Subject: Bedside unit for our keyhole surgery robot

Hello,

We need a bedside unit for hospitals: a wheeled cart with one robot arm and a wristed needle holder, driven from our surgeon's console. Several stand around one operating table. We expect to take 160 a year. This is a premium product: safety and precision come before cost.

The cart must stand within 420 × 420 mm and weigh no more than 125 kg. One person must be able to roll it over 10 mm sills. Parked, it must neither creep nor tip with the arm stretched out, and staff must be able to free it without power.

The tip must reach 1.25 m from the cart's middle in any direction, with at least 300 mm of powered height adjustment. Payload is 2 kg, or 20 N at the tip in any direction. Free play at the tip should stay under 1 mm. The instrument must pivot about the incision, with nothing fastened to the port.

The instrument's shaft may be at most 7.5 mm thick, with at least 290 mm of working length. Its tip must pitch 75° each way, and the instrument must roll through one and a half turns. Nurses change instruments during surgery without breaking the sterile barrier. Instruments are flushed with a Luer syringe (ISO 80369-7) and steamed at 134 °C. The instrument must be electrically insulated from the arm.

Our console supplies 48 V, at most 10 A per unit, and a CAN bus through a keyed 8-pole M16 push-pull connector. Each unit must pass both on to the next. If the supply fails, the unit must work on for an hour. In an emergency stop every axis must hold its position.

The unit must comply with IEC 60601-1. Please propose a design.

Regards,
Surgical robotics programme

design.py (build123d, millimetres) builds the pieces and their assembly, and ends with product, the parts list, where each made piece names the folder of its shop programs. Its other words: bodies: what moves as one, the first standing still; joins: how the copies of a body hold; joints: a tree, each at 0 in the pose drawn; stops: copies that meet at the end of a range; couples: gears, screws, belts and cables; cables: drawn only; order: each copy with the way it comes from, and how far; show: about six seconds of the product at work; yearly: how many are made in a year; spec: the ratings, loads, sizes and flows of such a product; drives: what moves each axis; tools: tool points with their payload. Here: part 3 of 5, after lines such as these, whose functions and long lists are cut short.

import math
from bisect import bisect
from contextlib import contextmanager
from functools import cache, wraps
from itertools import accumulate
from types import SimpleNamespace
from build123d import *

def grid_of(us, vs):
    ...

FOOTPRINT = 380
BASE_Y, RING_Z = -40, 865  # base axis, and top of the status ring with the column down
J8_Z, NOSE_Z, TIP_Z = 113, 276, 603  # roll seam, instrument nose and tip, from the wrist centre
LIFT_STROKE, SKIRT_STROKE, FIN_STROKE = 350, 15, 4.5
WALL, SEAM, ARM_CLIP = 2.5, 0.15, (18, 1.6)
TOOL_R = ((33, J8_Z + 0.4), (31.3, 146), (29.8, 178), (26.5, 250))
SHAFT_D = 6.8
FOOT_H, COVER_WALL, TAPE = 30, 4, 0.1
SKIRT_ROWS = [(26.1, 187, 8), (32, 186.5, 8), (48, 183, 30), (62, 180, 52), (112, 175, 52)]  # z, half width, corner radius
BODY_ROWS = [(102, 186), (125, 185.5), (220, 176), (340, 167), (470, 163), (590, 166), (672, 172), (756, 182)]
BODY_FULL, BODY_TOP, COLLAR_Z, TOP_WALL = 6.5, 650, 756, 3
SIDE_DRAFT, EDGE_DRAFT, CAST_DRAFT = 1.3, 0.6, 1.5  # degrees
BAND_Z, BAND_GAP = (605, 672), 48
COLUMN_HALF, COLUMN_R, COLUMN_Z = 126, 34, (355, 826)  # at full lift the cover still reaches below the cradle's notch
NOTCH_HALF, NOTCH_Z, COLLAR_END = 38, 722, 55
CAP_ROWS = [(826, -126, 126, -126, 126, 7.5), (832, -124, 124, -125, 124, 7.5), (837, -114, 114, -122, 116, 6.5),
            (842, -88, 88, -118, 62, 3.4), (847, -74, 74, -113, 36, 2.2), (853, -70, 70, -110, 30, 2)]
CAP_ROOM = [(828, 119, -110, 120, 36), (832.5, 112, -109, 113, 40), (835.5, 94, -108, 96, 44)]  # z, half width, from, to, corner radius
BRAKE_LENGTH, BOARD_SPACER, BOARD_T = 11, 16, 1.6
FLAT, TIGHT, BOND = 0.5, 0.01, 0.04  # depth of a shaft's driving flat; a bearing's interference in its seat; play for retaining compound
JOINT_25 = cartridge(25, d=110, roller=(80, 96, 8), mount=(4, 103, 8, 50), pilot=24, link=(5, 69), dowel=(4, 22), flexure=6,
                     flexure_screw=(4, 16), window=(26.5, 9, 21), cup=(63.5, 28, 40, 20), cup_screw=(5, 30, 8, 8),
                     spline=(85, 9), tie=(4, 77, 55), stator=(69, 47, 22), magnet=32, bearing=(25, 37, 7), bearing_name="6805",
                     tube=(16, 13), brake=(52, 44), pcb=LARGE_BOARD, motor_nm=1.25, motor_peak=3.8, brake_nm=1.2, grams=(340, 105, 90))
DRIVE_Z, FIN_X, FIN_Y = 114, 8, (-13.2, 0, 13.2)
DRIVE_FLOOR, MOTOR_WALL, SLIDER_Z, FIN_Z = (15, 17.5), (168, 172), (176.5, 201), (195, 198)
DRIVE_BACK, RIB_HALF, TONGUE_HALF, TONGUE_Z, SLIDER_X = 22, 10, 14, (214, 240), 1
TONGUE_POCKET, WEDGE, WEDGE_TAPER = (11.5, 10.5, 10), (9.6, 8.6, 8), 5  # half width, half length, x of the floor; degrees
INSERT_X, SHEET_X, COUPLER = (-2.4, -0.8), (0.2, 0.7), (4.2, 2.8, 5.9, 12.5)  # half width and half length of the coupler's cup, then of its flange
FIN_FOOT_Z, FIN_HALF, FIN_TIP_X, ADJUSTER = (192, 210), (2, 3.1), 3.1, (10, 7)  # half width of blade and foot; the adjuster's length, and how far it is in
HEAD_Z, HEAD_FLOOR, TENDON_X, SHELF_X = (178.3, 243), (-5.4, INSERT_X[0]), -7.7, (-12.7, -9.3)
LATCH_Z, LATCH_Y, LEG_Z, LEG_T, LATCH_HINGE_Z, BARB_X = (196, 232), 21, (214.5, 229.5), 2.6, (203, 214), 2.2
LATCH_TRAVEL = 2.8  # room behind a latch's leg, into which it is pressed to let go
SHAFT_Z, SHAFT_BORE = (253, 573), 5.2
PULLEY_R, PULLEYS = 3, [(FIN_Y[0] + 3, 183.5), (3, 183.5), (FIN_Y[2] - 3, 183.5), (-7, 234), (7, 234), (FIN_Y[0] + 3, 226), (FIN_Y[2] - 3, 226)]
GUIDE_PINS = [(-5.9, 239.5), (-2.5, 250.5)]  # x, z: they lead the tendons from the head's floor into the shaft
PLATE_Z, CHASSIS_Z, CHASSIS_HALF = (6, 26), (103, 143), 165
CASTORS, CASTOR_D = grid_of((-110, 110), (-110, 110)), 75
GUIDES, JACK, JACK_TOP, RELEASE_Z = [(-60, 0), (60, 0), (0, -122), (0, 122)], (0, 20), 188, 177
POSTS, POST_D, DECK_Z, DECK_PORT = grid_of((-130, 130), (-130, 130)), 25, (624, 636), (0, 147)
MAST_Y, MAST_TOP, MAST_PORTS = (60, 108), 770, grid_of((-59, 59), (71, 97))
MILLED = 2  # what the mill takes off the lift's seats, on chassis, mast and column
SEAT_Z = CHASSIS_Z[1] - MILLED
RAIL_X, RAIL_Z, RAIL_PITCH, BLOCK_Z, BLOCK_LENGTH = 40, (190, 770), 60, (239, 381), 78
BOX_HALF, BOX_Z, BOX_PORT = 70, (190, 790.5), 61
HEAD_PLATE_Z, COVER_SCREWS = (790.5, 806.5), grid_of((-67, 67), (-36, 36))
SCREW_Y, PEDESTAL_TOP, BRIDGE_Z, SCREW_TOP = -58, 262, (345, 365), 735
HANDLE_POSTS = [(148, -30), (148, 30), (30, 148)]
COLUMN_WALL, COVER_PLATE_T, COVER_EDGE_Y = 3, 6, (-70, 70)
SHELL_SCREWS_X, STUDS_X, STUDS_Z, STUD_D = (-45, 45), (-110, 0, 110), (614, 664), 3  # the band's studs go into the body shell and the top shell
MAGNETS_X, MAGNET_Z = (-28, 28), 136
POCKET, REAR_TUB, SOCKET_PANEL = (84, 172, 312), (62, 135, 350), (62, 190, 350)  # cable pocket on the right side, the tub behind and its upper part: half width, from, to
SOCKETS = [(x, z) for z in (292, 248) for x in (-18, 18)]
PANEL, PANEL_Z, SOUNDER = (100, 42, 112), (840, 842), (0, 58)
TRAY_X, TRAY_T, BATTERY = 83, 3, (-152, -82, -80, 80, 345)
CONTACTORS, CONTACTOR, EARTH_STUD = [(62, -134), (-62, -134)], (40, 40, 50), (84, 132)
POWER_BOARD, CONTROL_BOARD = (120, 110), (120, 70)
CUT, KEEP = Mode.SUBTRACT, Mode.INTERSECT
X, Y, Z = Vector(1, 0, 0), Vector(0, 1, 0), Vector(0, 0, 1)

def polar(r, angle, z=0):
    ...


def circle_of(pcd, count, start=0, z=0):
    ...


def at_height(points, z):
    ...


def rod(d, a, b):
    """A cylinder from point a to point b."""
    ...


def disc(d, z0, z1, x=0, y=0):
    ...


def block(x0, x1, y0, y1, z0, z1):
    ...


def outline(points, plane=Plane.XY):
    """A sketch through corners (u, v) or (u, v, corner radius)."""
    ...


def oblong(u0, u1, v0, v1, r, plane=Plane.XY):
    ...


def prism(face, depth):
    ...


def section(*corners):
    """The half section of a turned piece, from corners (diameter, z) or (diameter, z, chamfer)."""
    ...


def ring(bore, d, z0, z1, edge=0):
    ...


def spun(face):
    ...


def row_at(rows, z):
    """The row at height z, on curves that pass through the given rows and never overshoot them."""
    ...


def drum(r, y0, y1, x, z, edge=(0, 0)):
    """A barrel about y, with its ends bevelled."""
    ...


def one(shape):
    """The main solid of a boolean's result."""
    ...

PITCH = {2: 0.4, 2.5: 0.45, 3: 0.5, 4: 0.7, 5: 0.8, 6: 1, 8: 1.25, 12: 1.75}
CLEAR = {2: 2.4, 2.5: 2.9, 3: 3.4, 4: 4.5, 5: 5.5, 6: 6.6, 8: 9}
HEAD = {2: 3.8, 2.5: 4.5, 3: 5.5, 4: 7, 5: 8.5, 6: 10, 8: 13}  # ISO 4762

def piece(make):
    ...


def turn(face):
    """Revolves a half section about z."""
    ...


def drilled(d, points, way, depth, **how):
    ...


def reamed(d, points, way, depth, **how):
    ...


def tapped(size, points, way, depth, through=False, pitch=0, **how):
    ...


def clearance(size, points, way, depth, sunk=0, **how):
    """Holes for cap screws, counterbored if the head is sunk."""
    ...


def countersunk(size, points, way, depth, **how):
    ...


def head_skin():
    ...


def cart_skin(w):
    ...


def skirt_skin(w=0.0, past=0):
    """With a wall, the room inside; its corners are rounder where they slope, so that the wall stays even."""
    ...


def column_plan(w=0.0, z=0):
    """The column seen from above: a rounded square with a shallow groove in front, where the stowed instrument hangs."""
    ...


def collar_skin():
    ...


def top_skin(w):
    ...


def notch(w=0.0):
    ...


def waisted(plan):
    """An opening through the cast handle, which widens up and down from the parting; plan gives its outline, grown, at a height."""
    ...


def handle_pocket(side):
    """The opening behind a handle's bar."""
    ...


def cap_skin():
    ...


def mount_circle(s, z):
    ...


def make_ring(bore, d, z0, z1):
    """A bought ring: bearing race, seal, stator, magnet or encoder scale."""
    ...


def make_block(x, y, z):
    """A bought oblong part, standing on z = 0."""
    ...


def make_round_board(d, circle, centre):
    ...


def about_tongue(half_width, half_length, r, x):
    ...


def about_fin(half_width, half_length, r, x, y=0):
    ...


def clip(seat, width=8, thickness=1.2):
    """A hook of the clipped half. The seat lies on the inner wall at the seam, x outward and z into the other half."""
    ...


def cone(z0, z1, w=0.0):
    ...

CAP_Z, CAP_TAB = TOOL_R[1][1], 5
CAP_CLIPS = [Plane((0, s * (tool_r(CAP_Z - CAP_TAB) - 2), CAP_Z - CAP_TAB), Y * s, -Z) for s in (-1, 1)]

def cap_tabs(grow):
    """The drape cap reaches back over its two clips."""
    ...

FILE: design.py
def fin_slots(half_width, half_length, x0, x1):
    return [prism(about_fin(half_width, half_length + FIN_STROKE, 0, x0, y), (x1 - x0, 0, 0)) for y in FIN_Y]


def leg_slots(x0, x1, outward=0.2):
    return [block(x0, x1, s * (LATCH_Y - LEG_T - LATCH_TRAVEL), s * (LATCH_Y + outward), LEG_Z[0] - 0.4, LEG_Z[1] + 0.4) for s in (-1, 1)]


def tongue_socket():
    """Thin ribs in it are crushed by the drive frame's tongue, and take up the play."""
    x, y, (z0, z1) = DRIVE_FLOOR[1], TONGUE_HALF, TONGUE_Z
    ribs = [block(DRIVE_BACK, DRIVE_BACK + 1, v - 1.5, v + 1.5, z0 + 6, z1 + 2) for v in (-6, 6)] + [block(4, 5, s * y, s * (y + 1), z0 + 1, z1 + 2) for s in (-1, 1)]
    room = block(-10, x + 0.3, -y - 0.3, y + 0.3, z0 - 3, z1 + 0.3) + block(x, DRIVE_BACK + 0.3, -RIB_HALF - 0.3, RIB_HALF + 0.3, z0, z1 + 0.3)
    return room.cut(*ribs)


INSERT_Z, WINDOW_HALF = (HEAD_Z[0] - 0.3, TONGUE_Z[1] + 0.3), 22


@piece
def make_drape_cap():
    """The insert locks it on; the instrument's latches hook into its two blind pockets."""
    z0, (step, end), z1, (top, bed) = CAP_Z + SEAM, INSERT_Z, HEAD_Z[1] - 0.3, INSERT_X
    with BuildPart() as p:
        add([cone(z0, z1) - block(-40, top, -40, 40, step, 300), cone(z0 - 9, z0 + 1) & cap_tabs(-SEAM)])
        add(cone(z0 - 10, TONGUE_Z[0] + 5, 2) - block(-40, SHEET_X[1], -40, 40, step - 1.5, 300) - block(0, 8.5, -40, 40, LEG_Z[0] - 2, 300), mode=CUT)
        add([cone(step, end, 2) & block(-40, bed, -40, 40, 0, 300), block(-5, 5, -WINDOW_HALF, WINDOW_HALF, step, LEG_Z[0] - 2),
             block(-5, SLIDER_X, -20.5, 20.5, step, TONGUE_Z[0] - 0.1), tongue_socket(), *leg_slots(bed, BARB_X), *leg_slots(BARB_X, BARB_X + 4.5, 2)], mode=CUT)
        add([clip(s) for s in CAP_CLIPS])
    return p


def wedge(past=0):
    """Seats the instrument's head in the drape insert, without play."""
    (a, b, end), x = WEDGE, INSERT_X[0]
    less = (end + past - x) * math.tan(math.radians(WEDGE_TAPER))
    return Solid.make_loft([about_tongue(a, b, 2.5, x).outer_wire(), about_tongue(a - less, b - less, 2.5 - less, end + past).outer_wire()], ruled=True)


SHEET = (20.3, 16)  # half width and half length


@piece
def make_drape_insert():
    """Its hollow boss is pressed into the drive frame on eight ribs, so that the fins' thrust goes straight back into the frame."""
    (top, bed), (z0, z1), (a, b, floor), middle = INSERT_X, INSERT_Z, TONGUE_POCKET, sum(TONGUE_Z) / 2
    with BuildPart() as p:
        add(cone(z0 + 0.1, z1 - 0.1, 2.1) & block(top, bed, -40, 40, 0, 300))
        extrude(about_fin(*SHEET, 0, bed), SHEET_X[0] - bed, X)
        add(block(bed, SLIDER_X, -TONGUE_HALF, TONGUE_HALF, TONGUE_Z[0] + 0.3, TONGUE_Z[1]))
        extrude(about_tongue(a - 0.2, b - 0.2, 3.1, SLIDER_X), floor - 0.3 - SLIDER_X, X)
        add([rib for s in (-1, 1) for rib in (block(SLIDER_X, floor - 1.5, s * (a - 5.5), s * (a - 3.3), middle - b - 0.02, middle + b + 0.02),
                                              block(SLIDER_X, floor - 1.5, -a - 0.02, a + 0.02, middle + s * (b - 5.5), middle + s * (b - 3.3)))])
        add([wedge(0.3), *fin_slots(COUPLER[0] + 0.2, COUPLER[1] + 0.2, top, bed), *fin_slots(COUPLER[2] + 0.2, COUPLER[3] + 0.2, bed, SHEET_X[0]),
             *leg_slots(top, bed, 1.6)], mode=CUT)
    return p


@piece
def make_drape_sheet():
    """Bonded under the insert, it keeps the couplers in their channels."""
    with BuildPart() as p:
        extrude(oblong(-SHEET[0], SHEET[0], -SHEET[1], SHEET[1], 1), SHEET_X[1] - SHEET_X[0], Z)
        a, b = COUPLER[0] + 0.3, COUPLER[1] + FIN_STROKE + 0.3
        add([prism(oblong(y - a, y + a, -b, b, 1), Z) for y in FIN_Y], mode=CUT)
    return p


@piece
def make_coupler():
    """A closed plastic cup between slider and fin: its flange covers the insert's slot at every stroke, and it insulates the instrument from the arm."""
    (a, b, *flange), (top, bed), end = COUPLER, INSERT_X, SLIDER_X + 2.95
    width, length = FIN_HALF[0] + 0.3, (FIN_Z[1] - FIN_Z[0]) / 2
    with BuildPart() as p:
        extrude(about_fin(a + 0.01, b + 0.01, 1.4, top + 0.1), end - top - 0.1, X)
        chamfer(p.faces().sort_by(Axis.X)[-1].edges(), 0.5)
        extrude(about_fin(*flange, 1, bed + 0.05), 0.8, X)
        add(Solid.make_loft([about_fin(width + flare, length + flare, 0, x).outer_wire()
                             for x, flare in ((top + 0.1, 0.7), (-0.3, 0), (FIN_TIP_X + 0.1, 0))], ruled=True), mode=CUT)  # the flare finds the fin
    return p


LID_X = -14


def lid_side(grow):
    """The lid's seam runs on into the nose."""
    x, nose, (z0, z1) = LID_X + grow, -6.5 + grow, (TOOL_R[-1][1], NOSE_Z - 5 + grow)
    return prism(outline([(-40, 170), (x, 170), (x, z0), (nose, z0 + 6), (nose, z1), (-40, z1)], Plane.XZ.offset(-40)), (0, -80, 0))


def latch_window(s, grow=0.0):
    z0, z1 = LATCH_Z
    return prism(oblong(-19.5 - grow, -8.5 + grow, z0 - grow, z1 + grow, 5 + grow, Plane.XZ), (0, s * 40, 0))


@cache
def head_wall():
    z0, z1 = HEAD_Z
    outer, inner = head_skin() - block(HEAD_FLOOR[1], 40, -40, 40, 0, z1), cone(z0 + 1.5, z1 - 1.5, 2) & block(-40, HEAD_FLOOR[0], -40, 40, 0, 300)
    vents = [prism(oblong(-12.2, -10.2, z, z + 6, 0.8, Plane.XZ.offset(40)), (0, 80, 0)) for z in (LATCH_Z[0] - 8.5, LATCH_Z[1] + 2.5)]
    windows = [w for s in (-1, 1) for w in (latch_window(s, 0.05), latch_window(s, 0.5) & block(-40, 0, -40, 40, LATCH_HINGE_Z[0], 300))]
    return one((outer - inner).cut(*windows, *vents))


@piece
def make_head():
    (floor, sole), (z0, z1), (shelf, under), ((x2, z2), (x3, z3)) = HEAD_FLOOR, HEAD_Z, SHELF_X, GUIDE_PINS
    rear, front, room = PULLEYS[0][1] + 3.5, PULLEYS[-1][1] - 3.8, PULLEY_R + 0.7
    with BuildPart() as p:
        add([head_wall() - lid_side(0.05), wedge()])
        add([block(shelf, floor, -17, 17, z0 + 1, rear), block(shelf, floor, -15.6, 15.6, front, z1 - 1)])  # they carry both ends of the pulleys' pins
        add([block(under, 2 * TENDON_X - under, y - room, y + room, *((z - room, rear) if z < rear + 1 else (front, z + room))) for y, z in PULLEYS], mode=CUT)
        add([disc(SHAFT_D + 0.1, SHAFT_Z[0], NOSE_Z + 1), disc(SHAFT_BORE, z1 + 2, SHAFT_Z[0]), block(LID_X, floor, -4.5, 4.5, front, z1 + 1), block(LID_X, floor + 1.4, -4.5, 4.5, z1 - 1, z1 + 1),
             block(LID_X, x3 + 1.55, -5.1, 5.1, z1 + 1, z1 + 4.2), block(x2, x3 + 1.55, -3, 3, z1 + 1, z3)], mode=CUT)  # way of the tendons
        add([rod(3.1, (x, -5.1, z), (x, 5.1, z)) for x, z in GUIDE_PINS]
            + [block(LID_X, x2, -5.1, 5.1, z2 - 1.55, z2 + 1.55), block(x3 - 1.55, x3 + 1.55, -5.1, 5.1, z1 + 2, z3)], mode=CUT)
        add(fin_slots(FIN_HALF[0] + 0.15, 2, floor, sole) + leg_slots(floor, sole) + [rod(3.1, (shelf + 10, y, z), (shelf, y, z)) for y, z in PULLEYS], mode=CUT)
    return p


@piece
def make_head_lid():
    z, port = HEAD_Z[0], Pos(-21, FIN_Y[2] / 2, 0)
    with BuildPart() as p:
        add([one(head_wall() & lid_side(-0.05)), port * disc(7.5, z + 1, z + 8)])
        add([block(-40, 2 * TENDON_X - HEAD_FLOOR[0] - 0.05, y - 1.2, y + 1.2, FIN_FOOT_Z[0] - FIN_STROKE, FIN_FOOT_Z[1] + FIN_STROKE) & cone(*HEAD_Z, 1)
             for y in FIN_Y])  # ribs keep the fins down
        add(port * spun(section((0, z), (4.28, z), (3.8, z + 8), (0, z + 8))), mode=CUT)  # flush port, 6% Luer cone of ISO 80369-7: the water leaves by the vents
    return p


@piece
def make_latch(side):
    """Bonded at its rear end; pressed in at the front, it bends at its thin part and frees the drape cap.
    The leg grips head and cap between shoulder and barb, whose slight ramp draws the wedge home."""
    (z0, z1), floor = LATCH_Z, HEAD_FLOOR[0]
    leg = [(-16, -LEG_T), (-16, 3), (-13.5, 3), (-13.5, 0), (floor - 2, 0), (floor - 2, 1.4), (floor, 1.4), (floor, 0),
           (BARB_X - 0.05, 0), (BARB_X + 0.1, 1.4), (BARB_X + 1.2, 1.4), (BARB_X + 4.2, -0.8), (BARB_X + 4.2, -LEG_T)]
    with BuildPart() as p:
        add([latch_window(side) & cone(z0 - 1, z1 + 1, -1.5), latch_window(side, -1) & cone(z1 - 8, z1 - 6, -2.8)])  # with a rib for the finger
        add([cone(z0 - 2, z1 + 2, 2), cone(*LATCH_HINGE_Z, 0.5)], mode=CUT)
        add(prism(outline([(x, side * (LATCH_Y + y)) for x, y in leg], Plane.XY.offset(LEG_Z[0])), (0, 0, LEG_Z[1] - LEG_Z[0])) & cone(z0, z1, -1))
    return p

# ---- Cart: pieces lie where they stand, unless there are several
TRAY_SCREWS = [(TRAY_X + 20, y) for y in (-55, 55)]
BATTERY_SCREWS = grid_of((BATTERY[0] + 15, BATTERY[1] - 15), (BATTERY[2] - 27, BATTERY[3] + 27))
CONTACTOR_SCREWS = [(x + u, y) for x, y in CONTACTORS for u in (-30, 30)]
JACK_SCREWS = [(JACK[0] + x, JACK[1] + 12) for x in (-37, 37)] + [(JACK[0] + x, JACK[1] - 12) for x in (-37, 37)]


def pedestal_circle(z):
    return [(x, y + SCREW_Y, z) for x, y, _ in circle_of(80, 4, 45)]


PEDESTAL_D = (70, 89)


def lift_seats():
    """For mast and pedestal: they are milled in one set-up, so that rails and ball screw stand parallel."""
    mast = oblong(-BOX_HALF - 4, BOX_HALF + 4, MAST_Y[0] - MILLED - 4, MAST_Y[1] + 1, 7.1, Plane.XY.offset(SEAT_Z))
    return [prism(mast, Z * MILLED), disc(PEDESTAL_D[1] + 0.05, SEAT_Z, CHASSIS_Z[1], 0, SCREW_Y)]

@piece
def make_chassis():
    (z0, z1), a = CHASSIS_Z, CHASSIS_HALF
    t = z1 - z0
    with BuildPart() as p:
        extrude(oblong(-a, a, -a, a, 48, Plane.XY.offset(z0)), t, Z)
        add(disc(64, z0, z1, *JACK), mode=CUT)
        add(lift_seats(), mode=CUT)
        reamed(20, at_height(GUIDES, z1), -Z, t)
        tapped(12, at_height(CASTORS, z0), Z, 22)
        clearance(8, at_height(POSTS + MAST_PORTS, z0), Z, t)
        clearance(5, pedestal_circle(z0), Z, t)
        tapped(5, at_height(TRAY_SCREWS + BATTERY_SCREWS + JACK_SCREWS + CONTACTOR_SCREWS + [EARTH_STUD], z1), -Z, 11.5)
    return p


@piece
def make_castor_stem():
    with BuildPart() as p:
        turn(section((0, 18), (12, 18, 1), (12, 0), (32, 0), (32, -8), (12, -8), (12, -22), (0, -22)))
    return p


CASTOR_DROP = CHASSIS_Z[0] - 3 - CASTOR_D / 2  # the wheels hang 3 clear of the floor while the brake is set


@piece
def make_castor():
    with BuildPart() as p:
        turn(section((12.1, -8.05), (36, -8.05), (36, -26), (0, -26), (0, -22.1), (12.1, -22.1)))
        add(prism(outline([(-16, -25), (17, -25), (36, -CASTOR_DROP - 8, 6), (12, -CASTOR_DROP - 8, 6)], Plane.XZ.offset(-7)), (0, -14, 0)))
        add([drum(CASTOR_D / 2, y, y + 14, 24, -CASTOR_DROP, (2, 2)) for y in (-21, 7)])
    return p


@piece
def make_brake_plate():
    (z0, z1), a = PLATE_Z, SKIRT_ROWS[0][1]
    with BuildPart() as p:
        extrude(oblong(-a, a, -a, a, 8, Plane.XY.offset(z0)), z1 - z0, Z)
        add([disc(134, z0, z1, *c) for c in CASTORS], mode=CUT)
        countersunk(8, at_height(GUIDES + [JACK], z0), Z, z1 - z0)
    return p


def foot_section():
    """Across the strip: outward from the cart's middle, and up."""
    a, b = FOOTPRINT / 2, SKIRT_ROWS[0][1] + 0.05
    return [(a - 17, 0), (a, 0), (a, FOOT_H), (b, FOOT_H), (b, PLATE_Z[0]), (a - 17, PLATE_Z[0])]


@piece
def make_foot_strip():
    a = FOOTPRINT / 2
    with BuildPart() as p:
        extrude(outline(foot_section(), Plane.YZ.offset(-a)), FOOTPRINT, X)
        extrude(outline([(0, 0), (a + 5, a + 5), (-a - 5, a + 5)]), FOOT_H, Z, mode=KEEP)
    return p


@piece
def make_skirt():
    with BuildPart() as p:
        add(skirt_skin() - skirt_skin(3, 1))
    return p


GUIDE_Z = (PLATE_Z[1], CHASSIS_Z[0] - SKIRT_STROKE, CHASSIS_Z[1] + 3)
GUIDE_D, GUIDE_PLAY = 16, 0.2  # the bush closes as it is pressed in, and four posts run together


@piece
def make_guide_post():
    z0, z1, z2 = GUIDE_Z
    with BuildPart() as p:
        turn(section((0, z0), (25, z0, 0.5), (25, z1, 0.5), (GUIDE_D - GUIDE_PLAY, z1), (GUIDE_D - GUIDE_PLAY, z2, 0.8), (0, z2)))
        tapped(8, [(0, 0, z0)], Z, 17)
        tapped(8, [(0, 0, z2)], -Z, 16)
    return p


@piece
def make_guide_bush():
    z0, z1 = CHASSIS_Z
    with BuildPart() as p:
        turn(section((GUIDE_D, z0 + 1, 0.5), (20.06, z0 + 1, 0.6), (20.06, z1), (25, z1), (25, GUIDE_Z[2], 0.4), (GUIDE_D, GUIDE_Z[2], 0.4)))
    return p


RELEASE_SHAFT, RELEASE_SLEEVE, RELEASE_KNOB = (8, 42, 157), (14, JACK[1] + 10.5, 56), (32, 141, 161)  # diameter, and from where to where along y


@piece
def make_jack():
    (x, y), z = JACK, CHASSIS_Z[1]
    with BuildPart() as p:
        add([disc(60, 62, JACK_TOP, x, y), prism(oblong(x - 44, x + 44, y - 20, y + 20, 6, Plane.XY.offset(z)), (0, 0, 6))])
        add([disc(20.1, 62, JACK_TOP - 1.5, x, y), rod(RELEASE_SLEEVE[0] + 0.1, (x, y, RELEASE_Z), (x, y + 30, RELEASE_Z))], mode=CUT)
        clearance(5, at_height(JACK_SCREWS, z + 6), -Z, 6)
    return p


@piece
def make_release_shaft():
    """Winds the floor brake up by hand, without power: two turns set the cart on its castors."""
    d, z0, z1 = RELEASE_SHAFT
    with BuildPart() as p:
        turn(ring(0, d, z0, z1))
        add([block(d / 2 - FLAT, d, -d, d, *span) for span in ((z0, RELEASE_SLEEVE[2]), (RELEASE_KNOB[1], z1))], mode=CUT)
    return p


@piece
def make_release_socket(size, edge):
    """A bought sleeve or knob, whose bore has a flat."""
    (d, z0, z1), (bore, *ends) = size, RELEASE_SHAFT
    with BuildPart() as p:
        turn(ring(0, d, z0, z1, edge))
        add(disc(bore + BOND, *ends) & block(-d, bore / 2 - FLAT + 0.02, -d, d, *ends), mode=CUT)
    return p


@piece
def make_jack_rod():
    with BuildPart() as p:
        turn(ring(0, 20, PLATE_Z[1], JACK_TOP - 2 - SKIRT_STROKE))
        tapped(8, [(0, 0, PLATE_Z[1])], Z, 17)
    return p


RAIL_SCREWS = [RAIL_Z[0] + 20 + k * RAIL_PITCH for k in range(10)]
STOP_SCREW = (RAIL_X - 17, MAST_Y[0] - MILLED, BLOCK_Z[0] - BLOCK_LENGTH / 2 - HEAD[8] / 2)
RAIL_HALF, BLOCK_HALF = 10, 31.5


def lanes(half_width, y0, y1, z0, z1):
    """The milled seats of both rails or both pairs of blocks. Those on +x lie against the shoulder between them, and the others follow."""
    edge = RAIL_X - half_width
    return [block(edge, BOX_HALF, y0, y1, z0, z1), block(-BOX_HALF, 0.5 - edge, y0, y1, z0, z1)]


def mast_section(z):
    y0, y1 = MAST_Y
    plane = Plane.XY.offset(z)
    return oblong(-BOX_HALF, BOX_HALF, y0 - MILLED, y1, 2, plane) - [oblong(a, b, y0 + 11, y1 - 6, 4, plane) for a, b in ((-49, -3), (3, 49))]


@piece
def make_mast():
    z0, (y0, y1) = SEAT_Z, MAST_Y
    with BuildPart() as p:
        extrude(mast_section(z0), MAST_TOP - z0, Z)
        add(lanes(RAIL_HALF, y0 - MILLED, y0, z0, MAST_TOP), mode=CUT)
        tapped(8, at_height(MAST_PORTS, z0), Z, 24)
        tapped(8, at_height(MAST_PORTS[1::2], MAST_TOP), -Z, 16)
        tapped(5, [(x, y0, z) for x in (-RAIL_X, RAIL_X) for z in RAIL_SCREWS], Y, 11, True)
        tapped(8, [STOP_SCREW], Y, 11 + MILLED, True)
        drilled(RELEASE_SHAFT[0] + 2, [(JACK[0], y0 - MILLED, RELEASE_Z)], Y, y1 - y0 + MILLED)
    return p


@piece
def make_stop_plate():
    with BuildPart() as p:
        extrude(oblong(-BOX_HALF, BOX_HALF, MAST_Y[0] - 22, MAST_Y[1], 6, Plane.XY.offset(MAST_TOP)), 6, Z)
        clearance(8, at_height(MAST_PORTS[1::2], MAST_TOP), Z, 6)
    return p


@piece
def make_rail():
    """Size 20 profile rail, its foot at y = 0."""
    side = [(RAIL_HALF, 0), (RAIL_HALF, -6), (8, -8), (8, -11), (RAIL_HALF, -13), (RAIL_HALF, -17.5)]
    with BuildPart() as p:
        extrude(outline(side + [(-x, y) for x, y in side[::-1]], Plane.XY.offset(RAIL_Z[0])), RAIL_Z[1] - RAIL_Z[0], Z)
        drilled(6, [(0, -17.5, z) for z in RAIL_SCREWS], Y, 17.5, bore=(9.5, 8.5))
    return p


BLOCK_SCREWS = grid_of((-26.5, 26.5), (-20, 20))


@piece
def make_rail_block():
    side = [(10.05, -17.55), (10.05, -12.98), (8.05, -10.98), (8.05, -8.02), (10.05, -6.02), (10.05, -4.6), (22, -4.6), (22, -20), (BLOCK_HALF, -20), (BLOCK_HALF, -30)]
    with BuildPart() as p:
        extrude(outline(side + [(-x, y) for x, y in side[::-1]], Plane.XY.offset(-BLOCK_LENGTH / 2)), BLOCK_LENGTH, Z)
        clearance(5, [(x, -20, z) for x, z in BLOCK_SCREWS], -Y, 10)
    return p


BOX_PORTS = [(x, BASE_Y + y) for x, y in grid_of((-BOX_PORT, BOX_PORT), (-BOX_PORT, BOX_PORT))]
BRIDGE_SCREWS = [(SCREW_Y + y, sum(BRIDGE_Z) / 2) for y in (-18, 18)]
COLUMN_PORTS = [(BOX_HALF, -20, z) for z in (560, 740)]


def column_section(z):
    a, y, plane = BOX_HALF, BASE_Y, Plane.XY.offset(z)
    side = [(a - 18, y - a + 4, 1), (a - 18, y - a + 18, 4), (a - 4, y - a + 18, 1), (a - 4, y + a - 18, 1), (a - 18, y + a - 18, 4), (a - 18, y + a - 9, 1)]
    return oblong(-a, a, y - a, y + a + MILLED, 2, plane) - outline(side + [(-x, v, r) for x, v, r in side[::-1]], plane)


@piece
def make_column():
    z0, z1 = BOX_Z
    with BuildPart() as p:
        extrude(column_section(z0), z1 - z0, Z)
        add(lanes(BLOCK_HALF, BASE_Y + BOX_HALF, BASE_Y + BOX_HALF + MILLED, z0, z1), mode=CUT)
        tapped(6, at_height(BOX_PORTS, z1), -Z, 18)
        tapped(5, [(s * RAIL_X + x, BASE_Y + BOX_HALF, z + h) for s in (-1, 1) for z in BLOCK_Z
                   for x, h in BLOCK_SCREWS if abs(s * RAIL_X + x) < BOX_HALF - 18], -Y, 9, True)
        tapped(5, [(s * RAIL_X + x, BASE_Y + BOX_HALF, z + h) for s in (-1, 1) for z in BLOCK_Z
                   for x, h in BLOCK_SCREWS if abs(s * RAIL_X + x) > BOX_HALF - 18], -Y, 9.5)
        for s in (-1, 1):
            clearance(6, [(s * BOX_HALF, y, z) for y, z in BRIDGE_SCREWS], X * -s, 4)
        drilled(22, COLUMN_PORTS, -X, 4)
    return p


BRIDGE_HALF = BOX_HALF - 5  # it leaves 1 a side for shims, which take up the extrusion's scatter


def nut_circle(z):
    return [(x, y + SCREW_Y, z) for x, y, _ in circle_of(38, 4, 45)]


@piece
def make_nut_bridge():
    (z0, z1), a = BRIDGE_Z, BRIDGE_HALF
    with BuildPart() as p:
        extrude(oblong(-a, a, SCREW_Y - 28, SCREW_Y + 28, 2, Plane.XY.offset(z0)), z1 - z0, Z)
        add(disc(28, z0, z1, 0, SCREW_Y), mode=CUT)
        tapped(5, nut_circle(z0), Z, 12)
        for s in (-1, 1):
            tapped(6, [(s * a, y, z) for y, z in BRIDGE_SCREWS], X * -s, 14)
    return p


@piece
def make_ball_nut():
    z = BRIDGE_Z[0]
    with BuildPart() as p:
        turn(section((16.1, z - 10), (48, z - 10), (48, z), (27.96, z), (27.96, z + 32), (16.1, z + 32)))
        clearance(5, circle_of(38, 4, 45, z - 10), Z, 10)
    return p


THRUST_Z = (PEDESTAL_TOP + 11, PEDESTAL_TOP + 42)  # outer faces of the screw's two bearings
THRUST_BEARING, THRUST_SPACER = (12, 28, 8), (12.1, 17)  # 6001: bore, outside, width; the spacer's bore and outside


@piece
def make_ball_screw():
    z0, z1 = THRUST_Z
    with BuildPart() as p:
        turn(section((0, z0 - 28), (10, z0 - 28), (10, z0 - 8), (12, z0 - 8), (12, z1), (16, z1), (16, SCREW_TOP, 1), (0, SCREW_TOP)))
        add(block(4, 6, -5, 5, z0 - 28, z0 - 8), mode=CUT)
    return p


@piece
def make_bearing_spacer():
    """Between the inner rings, and faced to suit the housing's measured web: the nut clamps through it, and not through the balls."""
    z0, z1 = THRUST_Z
    with BuildPart() as p:
        turn(ring(*THRUST_SPACER, z0 + THRUST_BEARING[2], z1 - THRUST_BEARING[2], 0.4))
    return p


@piece
def make_lift_motor():
    with BuildPart() as p:
        turn(section((16.1, 0), (58, 0), (58, -105), (0, -105), (0, -22), (16.1, -22)))
        tapped(4, circle_of(49, 4), -Z, 9)
    return p


@piece
def make_lift_motor_shaft():
    with BuildPart() as p:
        turn(ring(0, 16, -22, 2))
        add(disc(10.02, -17, 2) - block(4.01, 6, -6, 6, -19, 3), mode=CUT)
    return p


@piece
def make_pedestal():
    with BuildPart() as p:
        turn(ring(*PEDESTAL_D, SEAT_Z, PEDESTAL_TOP, 0.5))
        tapped(5, circle_of(80, 4, 45, SEAT_Z), Z, 14)
        tapped(5, circle_of(80, 4, 45, PEDESTAL_TOP), -Z, 12)
        drilled(12, [(PEDESTAL_D[1] / 2, 0, CHASSIS_Z[1] + 8)], -X, 10.2)
    return p


@piece
def make_thrust_housing():
    z, (z0, z1), seat, (pilot, d) = PEDESTAL_TOP, THRUST_Z, 28 - TIGHT, PEDESTAL_D
    with BuildPart() as p:
        turn(section((32, z, 0.4), (60, z), (60, z - 3), (pilot - 0.03, z - 3, 0.5), (pilot - 0.03, z), (d, z, 0.5), (d, z + 10, 0.5), (40, z + 10), (40, z1, 0.5), (seat, z1, 0.4),
                     (seat, z1 - 8), (24, z1 - 8), (24, z0 + 8), (seat, z0 + 8), (seat, z0, 0.4), (32, z0)))
        clearance(5, circle_of(80, 4, 45, z + 10), -Z, 10)
        clearance(4, circle_of(49, 4, 0, z + 10), -Z, 10)
    return p


def base_circle(z):
    return circle_of(115, 8, 22.5, z)


def ring_circle(z):
    return circle_of(121, 4, 45, z)


BASE_DOWEL = polar(60.5, 0)[:2]


@piece
def make_head_plate():
    """The arm's mounting face: a 90 H7 pilot, eight M6 on 115 and a dowel."""
    (z0, z1), a = HEAD_PLATE_Z, BOX_HALF + 2
    with BuildPart() as p:
        extrude(oblong(-a, a, -a, a, 6, Plane.XY.offset(z0)), z1 - z0, Z)
        add(disc(90, z0, z1), mode=CUT)
        clearance(6, at_height([(x, y - BASE_Y) for x, y in BOX_PORTS], z1), -Z, z1 - z0, 6.5)
        tapped(6, base_circle(z1), -Z, z1 - z0, True)
        tapped(4, at_height(COVER_SCREWS, z1), -Z, 10)
        reamed(4.98, [(*BASE_DOWEL, z1)], -Z, z1 - z0)
    return p


@piece
def make_base_flange():
    s, z0 = JOINT_25, HEAD_PLATE_Z[1] - RING_Z
    z1 = -s.seat
    with BuildPart() as p:
        turn(section((s.spline[0], z0 - 4), (89.96, z0 - 4, 0.5), (89.96, z0), (132, z0, 0.5), (132, z1, 0.5), (s.spline[0], z1, 0.5)))
        clearance(6, base_circle(z1), -Z, z1 - z0, 6.5)
        tapped(4, mount_circle(s, z1), -Z, z1 - z0, True)
        tapped(3, ring_circle(z1), -Z, 9)
        reamed(5.02, [(*BASE_DOWEL, z1)], -Z, z1 - z0)
    return p


@piece
def make_drape_ring():
    with BuildPart() as p:
        turn(section((113, -12), (148, -12, 0.6), (148, -7.5), (143, -4, 0.5), (134, -4, 0.3), (134, -9), (113, -9)))
        countersunk(3, ring_circle(-9), -Z, 3)
    return p


@piece
def make_status_ring():
    with BuildPart() as p:
        turn(section((116, -9), (133.9, -9), (133.9, -4), (127, 0), (116, 0)))
    return p


@piece
def make_post():
    z0, z1 = CHASSIS_Z[1], DECK_Z[0]
    with BuildPart() as p:
        turn(ring(0, POST_D, z0, z1))
        tapped(8, [(0, 0, z0)], Z, 22)
        tapped(8, [(0, 0, z1)], -Z, 15)
    return p


DECK_SCREW_Z = sum(DECK_Z) / 2
SHELL_SCREW_Y = round(row_at(BODY_ROWS, DECK_SCREW_Z)[1] - 0.9, 1)
DECK_HALF = round(row_at(BODY_ROWS, DECK_Z[0])[1] - COVER_WALL - 0.9, 1)


def handle_posts(side, z):
    return [(side * x, y, z) for x, y in HANDLE_POSTS]


@piece
def make_deck():
    (z0, z1), a, c, land = DECK_Z, DECK_HALF, COLUMN_HALF + 3, DECK_HALF + 0.7
    with BuildPart() as p:
        extrude(oblong(-a, a, -a, a, 82, Plane.XY.offset(z0)), z1 - z0, Z)
        add([block(x - 8, x + 8, -land, land, z0, z1) for x in SHELL_SCREWS_X])  # the body shells bear on these
        extrude(oblong(-c, c, -c, c, COLUMN_R + 3, Plane.XY.offset(z0)), z1 - z0, Z, mode=CUT)
        clearance(8, at_height(POSTS, z1), -Z, z1 - z0)
        drilled(9, [(*DECK_PORT, z1)], -Z, z1 - z0)
        clearance(8, handle_posts(1, z1) + handle_posts(-1, z1), -Z, z1 - z0)
        for s in (-1, 1):
            tapped(4, [(x, s * land, DECK_SCREW_Z) for x in SHELL_SCREWS_X], Y * -s, 10)
    return p


def side_window(size, inset, x0=100, x1=200):
    a, z0, z1 = size
    return prism(oblong(inset - a, a - inset, z0 + inset, z1 - inset, 30 - inset * 0.7, Plane.YZ.offset(x0)), (x1 - x0, 0, 0))


BEHIND, RIM = Rot(0, 0, 90), 16


def stud_seats(z, side=-1):
    """Where the band's studs enter the skin."""
    a = row_at(BODY_ROWS, z)[1]
    wide = (a + 1.5) * (1 - math.tan(math.radians(SIDE_DRAFT)))
    return [(x, side * a * (1 - abs(x / wide) ** BODY_FULL) ** (1 / BODY_FULL), z) for x in STUDS_X]


@piece
def make_magnet_holder():
    """Bonded inside a body shell; its magnets hold the lower edge to the chassis."""
    y = -CHASSIS_HALF
    with BuildPart() as p:
        add(block(MAGNETS_X[0] - 10, MAGNETS_X[1] + 10, -200, y - 0.4, MAGNET_Z - 8, MAGNET_Z + 8) & cart_skin(COVER_WALL + TAPE))
        add([rod(12.2, (x, y, MAGNET_Z), (x, y - 4.05, MAGNET_Z)) for x in MAGNETS_X], mode=CUT)
    return p


@piece
def make_body_shell(side):
    z0 = BODY_ROWS[0][0]
    with BuildPart() as p:
        add((cart_skin(0) & block(-200, 200, -200, -0.3, z0, BODY_TOP)) - cart_skin(COVER_WALL))
        if side > 0:
            mirror(about=Plane.XZ, mode=Mode.REPLACE)
        add([side_window(POCKET, RIM), *[BEHIND * side_window(REAR_TUB, RIM)] * (side > 0)], mode=CUT)
        drilled(CLEAR[4], [(x, side * (SHELL_SCREW_Y + 1), DECK_SCREW_Z) for x in SHELL_SCREWS_X], Y * -side, COVER_WALL + 1.6, sink=2.24 * 4 + 2, above=1)
        drilled(STUD_D, stud_seats(STUDS_Z[0], side), Y * -side, COVER_WALL + 1, above=1)
    return p


TUB_X = 140


def tub(size, angle=0):
    """A rim on the body's side, round a sunk tray."""
    outer, middle, inner = (Rot(0, 0, angle) * cart_skin(w) for w in (-3, -1.5, -TAPE))
    add([(side_window(size, 0) & outer) - inner, side_window(size, RIM + 0.6, TUB_X - 3) & middle])
    add(side_window(size, RIM + 3.6, TUB_X), mode=CUT)


@piece
def make_cable_pocket():
    z = POCKET[1] + RIM + 2
    with BuildPart() as p:
        tub(POCKET)
        add(prism(outline([(-18, z), (18, z), (12, z + 52, 8), (-12, z + 52, 8)], Plane.YZ.offset(170)), (5, 0, 0)))  # the cable hangs behind this tongue
        add(prism(oblong(-46, 46, z + 45, z + 95, 3, Plane.YZ.offset(TUB_X)), X * -0.5), mode=CUT)  # for the rating plate
        add([rod(5, (150, y, POCKET[2] - 15), (200, y, POCKET[2] - 15)) - cart_skin(-2.2) for y in (15 - POCKET[0], POCKET[0] - 15)], mode=CUT)
    return p


PANEL_SCREWS = grid_of((-33, 33), (SOCKET_PANEL[1] + 33, SOCKET_PANEL[2] - 33))


@piece
def make_socket_bezel():
    """The sockets lie above its shelf, and the floor brake's hand knob below."""
    a, shelf = REAR_TUB[0] - RIM - 1, SOCKET_PANEL[1] + RIM + 3.6
    with BuildPart() as p:
        tub(REAR_TUB, -90)
        add([block(TUB_X - 1, 200, -a, a, shelf - 5, shelf) & Rot(0, 0, -90) * cart_skin(-1), rod(14, (TUB_X - 1, 0, RELEASE_Z), (TUB_X - 5, 0, RELEASE_Z))])
        add(rod(RELEASE_SHAFT[0] + 0.4, (TUB_X, 0, RELEASE_Z), (TUB_X - 5, 0, RELEASE_Z)), mode=CUT)
        add([rod(9, (TUB_X - 1, y, z), (TUB_X - 10, y, z)) for y, z in PANEL_SCREWS])
        add([rod(30, (TUB_X, y, z), (TUB_X - 12, y, z)) for y, z in SOCKETS], mode=CUT)
        drilled(2.4, [(TUB_X, y, z) for y, z in PANEL_SCREWS], -X, 10)
    return p


@piece
def make_socket_panel():
    a, z0, z1 = SOCKET_PANEL
    inset = RIM + 4.5
    with BuildPart() as p:
        extrude(outline([(inset - a, z0 + inset, 3), (a - inset, z0 + inset, 3), (a - inset, z1 - inset, 16), (inset - a, z1 - inset, 16)]), 2, Z)
        drilled(16.2, at_height(SOCKETS, 0), Z, 2)
        drilled(3.2, at_height(PANEL_SCREWS, 0), Z, 2)
    return p


@piece
def make_socket():
    with BuildPart() as p:
        turn(section((11, 3), (20, 3, 0.8), (20, 0), (16, 0), (16, -14), (13, -14), (13, -22), (0, -22), (0, -9), (11, -9)))
    return p


def drafted(z0, z1, y, r=0):
    """Seen from the side: a strip that narrows from the cart's front to y."""
    rise = (y + 180) * math.tan(math.radians(EDGE_DRAFT))
    return prism(outline([(-180, z0), (y, z0 + rise, r), (y, z1 - rise, r), (-180, z1), (-200, z1 + 0.3), (-200, z0 - 0.3)], Plane.YZ.offset(-200)),
                 (400, 0, 0))


def band_outline():
    return drafted(*BAND_Z, -BAND_GAP, 24)


def band_studs():
    d = STUD_D - 0.1
    stud = lambda wall: spun(section((0, -1), (d, -1), (d, wall + 0.4), (d + 0.8, wall + 0.8), (d - 1, wall + 3), (0, wall + 3)))
    return [Plane(q, z_dir=Y) * stud(wall) for z, wall in zip(STUDS_Z, (COVER_WALL, TOP_WALL)) for q in stud_seats(z)]


@piece
def make_band():
    """It pulls off with its studs, and uncovers the shell's screws."""
    with BuildPart() as p:
        add(band_outline() & cart_skin(-2.4))
        add(cart_skin(-TAPE), mode=CUT)
        add(band_studs())
    return p


BRAKE_KEY, BRAKE_KEY_LEAN = (0, row_at(BODY_ROWS, 725)[1], 725), 0.12
BRAKE_KEY_AT = Plane(BRAKE_KEY, z_dir=(0, 1, -BRAKE_KEY_LEAN)).location * Pos(0, 0, 0.06)


def top_outline(side):
    """What is kept of the top's wall: a strip, with the cradle's opening in front."""
    strip = drafted(BODY_TOP + 0.08, COLLAR_Z - SEAM, -0.3)
    return strip - notch(TOP_WALL) if side < 0 else strip


@piece
def make_top_shell(side):
    with BuildPart() as p:
        add(top_skin(0) & top_outline(side))
        add(top_skin(TOP_WALL), mode=CUT)
        drilled(STUD_D, stud_seats(STUDS_Z[1]), Y, TOP_WALL + 1, above=1)
        if side > 0:
            drilled(19.5, [(0, -BRAKE_KEY[1], BRAKE_KEY[2])], (0, 1, BRAKE_KEY_LEAN), TOP_WALL + 0.5, above=1)
    return p


def column_opening(grow=0.0, z=600):
    a = COLUMN_HALF + 2 + grow
    return oblong(-a, a, -a, a, COLUMN_R + 2 + grow, Plane.XY.offset(z))


@piece
def make_cradle():
    """Between the handles' front ends: the stowed instrument hangs in it."""
    with BuildPart() as p:
        add(collar_skin() & block(-COLLAR_END - 0.1, COLLAR_END + 0.1, -200, -100, 700, 900))
        add(cart_skin(0) & notch(TOP_WALL - SEAM) & block(-50, 50, -200, 0, 700, COLLAR_Z))
        add([notch(), prism(column_opening(), (0, 0, 300))], mode=CUT)
    return p


@piece
def make_collar(side):
    ends = waisted(lambda g, z: outline([(-200, -200), (COLLAR_END + SEAM + g, -200), (COLLAR_END + SEAM + g, 0), (SEAM + g, 0), (SEAM + g, 200), (-200, 200)],
                                        Plane.XY.offset(z)))
    with BuildPart() as p:
        add(collar_skin())
        add([ends, waisted(column_opening), handle_pocket(1), handle_pocket(-1)], mode=CUT)
        if side < 0:
            mirror(about=Plane.YZ, mode=Mode.REPLACE)
        tapped(8, handle_posts(side, COLLAR_Z), Z, 14)
    return p


def cover_edge_screws(x):
    return [(s * x, y, HEAD_PLATE_Z[1] + COVER_PLATE_T / 2) for s, y in grid_of((-1, 1), COVER_EDGE_Y)]


def toward_middle(p):
    return X * -math.copysign(1, p.X)


def column_cover_section(z):
    return column_plan(0, z) - column_plan(COLUMN_WALL, z)


LABEL = (-20, 24, COLUMN_Z[1] - 50, COLUMN_Z[1] - 6)


@piece
def make_column_cover():
    z0, z1 = COLUMN_Z
    with BuildPart() as p:
        extrude(column_cover_section(z0), z1 - z0, Z)
        add([prism(oblong(*LABEL, 5.5, Plane.YZ.offset(s * (COLUMN_HALF - 0.6))), (s, 0, 0)) for s in (-1, 1)], mode=CUT)
        countersunk(3, cover_edge_screws(COLUMN_HALF), toward_middle, COLUMN_WALL)
    return p


@piece
def make_cover_plate():
    z, t = HEAD_PLATE_Z[1], COVER_PLATE_T
    with BuildPart() as p:
        extrude(column_plan(COLUMN_WALL + 0.1, z), t, Z)
        add([disc(133, z, z + t, 0, BASE_Y), prism(oblong(-100, 100, 44, 112, 12, Plane.XY.offset(z)), (0, 0, t))], mode=CUT)
        clearance(4, [(x, y + BASE_Y, z) for x, y in COVER_SCREWS], Z, t)
        tapped(3, cover_edge_screws(COLUMN_HALF - COLUMN_WALL - 0.1), toward_middle, 8)
    return p


def panel_plan(grow, z):
    a, y0, y1 = PANEL
    return oblong(-a - grow, a + grow, y0 - grow, y1 + grow, 14 + grow, Plane.XY.offset(z))


PANEL_ENDS = [Pos(0, sum(PANEL[1:]) / 2, PANEL_Z[0]) * Rot(0, 0, a) * Pos(PANEL[0] - 4, 0, 0) for a in (0, 180)]


@piece
def make_column_cap():
    z0, seat = CAP_ROWS[0][0], RING_Z - JOINT_25.seat
    with BuildPart() as p:
        add([cap_skin(), prism(panel_plan(4, 832), (0, 0, PANEL_Z[1] - 832)), disc(130, seat, 830, 0, BASE_Y)])
        add(prism(column_plan(5, z0 - 1), (0, 0, 4)) + Solid.make_loft([oblong(-a, a, y0, y1, r, Plane.XY.offset(z)).outer_wire()
                for z, a, y0, y1, r in CAP_ROOM], ruled=True) - disc(131, 820, 860, 0, BASE_Y), mode=CUT)
        add([disc(JOINT_25.d + 2, seat, 860, 0, BASE_Y), prism(panel_plan(0.2, PANEL_Z[0]), (0, 0, 12)), prism(panel_plan(-4, 820), (0, 0, 25))], mode=CUT)
        add([block(-3, 3, BASE_Y + 50, BASE_Y + 57.5, seat, 860), block(-3, 3, BASE_Y + 50, BASE_Y + 70, seat, 831)], mode=CUT)  # way of the status ring's lead
        add([end * block(0, 3, -8, 8, -8, -3) for end in PANEL_ENDS])  # the panel's hooks catch under these
        clearance(3, [(x, y + BASE_Y, z) for x, y, z in ring_circle(seat)], Z, 853 - seat)
    return p


PANEL_KEYS = {"Orientation key": (60, 84, 40), "Height key": (60, 54, 12), "Stop key": (0, 90, 22), "Sleep key": (-42, 92, 14), "Resume key": (-72, 86, 14)}  # x, y, hole


@piece
def make_control_panel():
    with BuildPart() as p:
        extrude(panel_plan(0, PANEL_Z[0]), PANEL_Z[1] - PANEL_Z[0], Z)
        hook = outline([(-1.4, 0.5), (-0.2, 0.5), (-0.2, -7.9), (0.75, -8.6), (0.75, -9), (-0.5, -11), (-1.4, -11)], Plane.XZ.offset(-7))
        add([end * prism(hook, (0, -14, 0)) for end in PANEL_ENDS])
        with BuildSketch(Plane.XY.offset(PANEL_Z[1])):  # the oval round the orientation key
            with Locations(PANEL_KEYS["Orientation key"][:2]):
                Ellipse(36, 26.5)
            for x, y, d in PANEL_KEYS.values():
                with Locations((x, y)):
                    Circle(d / 2 + 2.5, mode=CUT)
        extrude(amount=1.2)
        for x, y, d in PANEL_KEYS.values():
            drilled(d + 0.5, [(x, y, PANEL_Z[0])], Z, PANEL_Z[1] - PANEL_Z[0])
        drilled(2, [(x, y, PANEL_Z[0]) for x, y in grid_of(range(-30, 31, 6), (SOUNDER[1] - 6, SOUNDER[1], SOUNDER[1] + 6))], Z, PANEL_Z[1] - PANEL_Z[0])  # sounder's grille
    return p


@piece
def make_key_switch(d):
    """A sealed key with a threaded body."""
    with BuildPart() as p:
        turn(section((0, 3), (d - 3, 2.6), (d + 1, 1.6), (d + 4, 1.2), (d + 4, 0), (d, 0), (d, -9, 0.6), (0, -9)))
    return p


TRAY = Plane((TRAY_X + TRAY_T, 0, 0), Y, X).location  # the boards' side of the tray: x toward the cart's back, y up
POWER_AT, CONTROL_AT, DIATHERMY_AT = 210, 302, 372


def board_holes(size):
    return grid_of((4 - size[0] / 2, size[0] / 2 - 4), (4 - size[1] / 2, size[1] / 2 - 4))


def tray_holes():
    return [(u, v + z) for size, z in ((POWER_BOARD, POWER_AT), (CONTROL_BOARD, CONTROL_AT))
            for u, v in board_holes(size)] + [(u, DIATHERMY_AT) for u in (-55, 55)]


@piece
def make_tray():
    x, z, t = TRAY_X, CHASSIS_Z[1], TRAY_T
    with BuildPart() as p:
        extrude(outline([(x, 405), (x, z, 2 * t), (x + 32, z), (x + 32, z + t), (x + t, z + t, t), (x + t, 405)], Plane.XZ.offset(-70)), 140, -Y)
        clearance(5, at_height(TRAY_SCREWS, z), Z, t)
        tapped(3, [(x + t, u, v) for u, v in tray_holes()], -X, t, True)
    return p


@piece
def make_cart_board(size):
    with BuildPart() as p:
        extrude(oblong(-size[0] / 2, size[0] / 2, -size[1] / 2, size[1] / 2, 3), BOARD_T, Z)
        drilled(3.2, at_height(board_holes(size), 0), Z, BOARD_T)
    return p


@piece
def make_diathermy_unit():
    with BuildPart() as p:
        add([block(-48, 48, -22, 22, 0, 28), block(-61, 61, -10, 10, 0, 2)])
        clearance(3, [(u, 0, 0) for u in (-55, 55)], Z, 2)
    return p


@piece
def make_contactor():
    w, depth, h = CONTACTOR
    with BuildPart() as p:
        extrude(oblong(-w / 2, w / 2, -depth / 2, depth / 2, 5), h, Z)
        extrude(oblong(-37, 37, -8, 8, 5), 3, Z)
        clearance(5, [(u, 0, 0) for u in (-30, 30)], Z, 3)
    return p


@piece
def make_earth_lug():
    with BuildPart() as p:
        turn(ring(5.3, 10, 0, 1))
        add(block(4, 15, -2, 2, 0, 1) + block(9, 15, -2, 2, 0, 4))
    return p


@piece
def make_battery():
    (x0, x1, y0, y1, z1), z0 = BATTERY, CHASSIS_Z[1]
    with BuildPart() as p:
        extrude(oblong(x0, x1, y0, y1, 6, Plane.XY.offset(z0)), z1 - z0, Z)
        add(block(x0 + 6, x1 - 6, y0 - 35, y1 + 35, z0, z0 + 3))
        clearance(5, at_height(BATTERY_SCREWS, z0), Z, 3)
    return p


# ---- Standard parts
@piece
def make_screw(standard, d, length):
    head = {"ISO4762": [(HEAD.get(d, 0), 0), (HEAD.get(d, 0), d, 0.1 * d), (0, d)],
            "ISO7380": [(1.9 * d, 0), (1.9 * d, 0.1 * d), (1.4 * d, 0.4 * d), (0.8 * d, 0.55 * d), (0, 0.55 * d)],
            "TAPPING": [(1.9 * d, 0), (1.9 * d, 0.48 * d), (1.25 * d, 0.83 * d), (0, 0.83 * d)], "ISO10642": [(2.24 * d, 0), (0, 0)]}[standard]
    neck, top = -0.62 * d * (standard == "ISO10642"), head[-1][1]
    tip = [(0.2 * d, -length), (d, 0.8 * d - length)] if standard == "TAPPING" else [(d, -length, 0.1 * d)]
    with BuildPart() as p:
        turn(section((0, -length), *tip, (d, neck), *head))
        extrude(outline([polar(0.45 * d if standard == "ISO4762" else 0.35 * d, 60 * k)[:2] for k in range(6)], Plane.XY.offset(top)), 0.4 * d, -Z, mode=CUT)
    return p


@piece
def make_set_screw(d, length):
    with BuildPart() as p:
        turn(section((0, -length), (d, -length, 0.12 * d), (d, 0), (0, 0)))
        extrude(outline([polar(0.27 * d, 60 * k)[:2] for k in range(6)]), 0.39 * length, -Z, mode=CUT)
    return p


@piece
def make_grommet(d, length, lip):
    with BuildPart() as p:
        bore = 0.8 * d - 0.4
        turn(section((bore, -length), (d + 0.04, -length), (d + 0.04, 0),
                     *[(d + 2 * lip, 0), (d + 2 * lip, lip), (bore, lip)] * bool(lip), *[(bore, 0)] * (not lip)))
    return p


@piece
def make_hexagon(flats, height, bore, stud=0):
    """A nut; or with a stud, a male-female spacer."""
    with BuildPart() as p:
        extrude(outline([polar(flats / math.sqrt(3), 60 * k + 30)[:2] for k in range(6)]), height, Z)
        add(disc(bore, height - stud - 1.5 if stud else 0, height), mode=CUT)
        if stud:
            add(disc(bore, -stud, 0))
    return p

# ---- The product, piece by piece in the order of assembly
KINDS, PLACES, BODIES = {}, {}, {"cart": []}
JOINS, JOINTS, COUPLES, DRIVES, STOPS, ORDER, CABLES = [], [], [], [], [], [], []
OPEN_GROUPS = [ORDER]
HERE = Location()
AL, AL7, BRONZE = "aluminium 6061-T6", "aluminium 7075-T6", "phosphor bronze"
STEEL, ALLOY, CASE_STEEL, STAINLESS = "mild steel S235", "alloy steel 42CrMo4", "case-hardening steel 16MnCr5", "stainless steel 303"
WHITE, BLACK, PINK, GREEN = "#eeeef2 paint", "#15161c paint", "#ff8fe0 plastic", "#2fe070 plastic"


def made(name, make, *size, material=AL, finish=None, **more):
    KINDS.setdefault(name, (make, size, {"folder": name.lower().replace(" ", "_"), "material": material, "finish": finish or material, **more}))
    return name


def shell(name, make, *size, finish=WHITE):
    return made(name, make, *size, material="PA12", finish=finish)


def sterile(name, make, *size, finish="#eeeef2 plastic"):
    return made(name, make, *size, material="PA12", finish=finish)


def bought(name, sold_as, make, *size, **more):
    KINDS.setdefault(name, (make, size, {"bought": sold_as, **more}))
    return name


def male(d, pitch, z0, z1):
    return [{"male": True, "d": d, "pitch": pitch, "from": [0, 0, z0], "to": [0, 0, z1]}]


def point(frame, p=(0, 0, 0)):
    return [round(v, 4) for v in (frame * Pos(p)).position]


def direction(frame, way):
    return [round(v, 6) for v in (frame * Pos(Vector(way))).position - frame.position]


def put(name, link, place=HERE):
    PLACES.setdefault(name, []).append(place)
    copy = f"{name}-{len(PLACES[name])}"
    BODIES.setdefault(link, []).append(copy)
    return copy


def step(copies, frame=HERE, way=None, travel=0, path=()):
    entry = {"put": [copies] if isinstance(copies, str) else list(copies)}
    if path:
        entry["path"] = [direction(frame, move) for move in path]
    elif way is not None:
        entry.update({"from": direction(frame, way), "travel": travel})
    OPEN_GROUPS[-1].append(entry)
    return copies


def fit(name, link, frame=HERE, way=None, travel=0, at=HERE, join=None, path=()):
    """Places one copy, notes its step of the order, and joins it: join is (how, other copy, ...)."""
    copy = step(put(name, link, frame * at), frame, way, travel, path)
    JOINS.extend([copy, other, join[0]] for other in (join or ())[1:])
    return copy


@contextmanager
def group(name, frame=HERE, way=Z, travel=0, path=()):
    """What is built aside, and then put on as one."""
    OPEN_GROUPS.append([])
    yield
    ORDER.append({"group": name, "steps": OPEN_GROUPS.pop()})
    step("@" + name, frame, way, travel, path)


# Cap screws are class 12.9, the others stainless; each one in metal gets threadlocker
SCREW_NAMES = {"ISO4762": "Cap screw M", "ISO7380": "Button screw M", "ISO10642": "Countersunk screw M", "TAPPING": "Tapping screw "}


def screws(d, length, link, frame, points, way, standard="ISO4762", path=()):
    """Screws whose heads bear at the points, and which go in along way."""
    sold_as = f"{standard} {'M' * (standard != 'TAPPING')}{d}x{length}"
    name = bought(f"{SCREW_NAMES[standard]}{d}x{length}", sold_as, make_screw, standard, d, length,
                  finish="blackened steel" if standard == "ISO4762" else "stainless steel")
    ways = [Vector(way(Vector(p)) if callable(way) else way).normalized() for p in points]
    copies = [put(name, link, frame * Plane(p, z_dir=-w).location) for p, w in zip(points, ways)]
    for batch, w in zip([[c] for c in copies] if callable(way) else [copies], ways):
        step(batch, frame, -w, length + 2, path)
    return copies

def spacers(d, length, link, frame, points, stud=5):
    """Male-female spacers that stand along z."""
    threads = male(d, PITCH[d], 0, -stud) + [{"male": False, "d": d, "pitch": PITCH[d], "from": [0, 0, length], "to": [0, 0, length - stud - 1.5]}]
    flats, material = {2.5: (4, "brass"), 3: (5.5, "brass"), 8: (13, "steel")}[d]
    name = bought(f"Spacer M{d}x{length}", f"hexagon spacer M{d} x {length}, male-female", make_hexagon,
                  flats, length, d, stud, material=material, finish="nickel", threads=threads)
    step([put(name, link, frame * Pos(p)) for p in points], frame, Z, stud + 3)


def dowel(d, length, link, frame, p, way, into, how="press"):
    """A pin that starts at p and stands out along way."""
    return fit(bought(f"Dowel {d}x{length}", f"ISO2338 {d}x{length}", make_ring, 0, d, 0, length),
               link, frame, way, length + 2, Plane(p, z_dir=way).location, (how, into))


def bearing(code, size, outer, inner, frame, z, way, seat, journal=None, sold_as=None, run=25, **more):
    """Both rings of a bearing that lies from z upward; outer and inner are the links that carry them."""
    bore, d, width = size
    sold_as, middle = sold_as or f"BEARING {code}", bore + (d - bore) * (0.5 if more else 0.32)
    rings = [put(bought(f"Bearing {code} {side}", sold_as, make_ring, a, b, 0, width, **more), link, frame * Pos(0, 0, z))
             for side, link, a, b in (("outer", outer, middle + 0.1, d), ("inner", inner, bore, middle))]
    JOINS.extend([ring_, other, "press"] for ring_, other in zip(rings, (seat, journal)) if other)
    return step(rings, frame, way, width + run)


def joint(name, on, moves, frame, axis, span=None, kind="hinge", **more):
    JOINTS.append({"name": name, "type": kind, "on": on, "moves": moves, "at": point(frame),
                   "axis": direction(frame, axis), **({"range": list(span)} if span else {}), **more})


def couple(follows, drive, ratio, between=(), **more):
    COUPLES.append({"follows": follows, "drive": drive, "ratio": ratio, **({"between": list(between)} if between else {}), **more})


def drive(name, by, rated, peak, speed, brake, **more):
    DRIVES.append({"joint": name, "by": list(by), "rated": rated, "peak": peak, "speed": speed, "brake": brake, **more})


def cable(d, colour, *legs, aside=0):
    """Each leg is (link, frame, corner, ...); the corners are rounded to three diameters. aside: how far it lies beside that way."""
    corners = [(link, (frame * Pos(p)).position) for link, frame, *points in legs for p in points]
    ways = [(b[1] - a[1]).normalized() for a, b in zip(corners, corners[1:])]
    side = Plane((0, 0, 0), z_dir=ways[0]).x_dir * aside
    stops = [(corners[0][0], corners[0][1] + side, ways[0])]
    for (link, at), before, after in zip(corners[1:], ways, ways[1:]):
        run = (3.05 * d + abs(aside)) * math.tan(math.radians(before.get_angle(after)) / 2)
        stops += [(link, at + side - before * run, before)] * (run > 0.03)
        side -= (before + after) * (side.dot(after) / (1 + before.dot(after)))
        stops.append((link, at + side + after * run, after))
    stops.append((corners[-1][0], corners[-1][1] + side, ways[-1]))
    CABLES.append({"d": d, "finish": colour if colour == "steel" else f"{colour} plastic",
                   "through": [[link, point(HERE, at), direction(HERE, way)] for link, at, way in stops]})


def pair(d, *legs):
    """A part's two leads, side by side."""
    for colour, s in (("red", 1), ("black", -1)):
        cable(d, colour, *legs, aside=s * d / 2)


def gauge(link, frame, at, on, way):
    return fit(bought("Strain gauge", "foil strain gauge, full bridge, 350 ohm", make_block, 4, 3, 0.2, finish="#c87a2a plastic", material="PET"),
               link, frame, way, 5, at, ("glue", on))


def round_board(name, pcb, link, frame):
    """A drive board on three spacers; the frame lies at their foot."""
    spacers(2.5, BOARD_SPACER, link, frame, circle_of(pcb[1], 3, 30))
    return fit(made(name, make_round_board, *pcb, material="FR4", finish="green plastic"), link, frame, Z, 12, Pos(0, 0, BOARD_SPACER))


def gauge_r(s):
    return min(s.window[0], s.link[1] / 2 - s.flexure_screw[0] - 2.6)
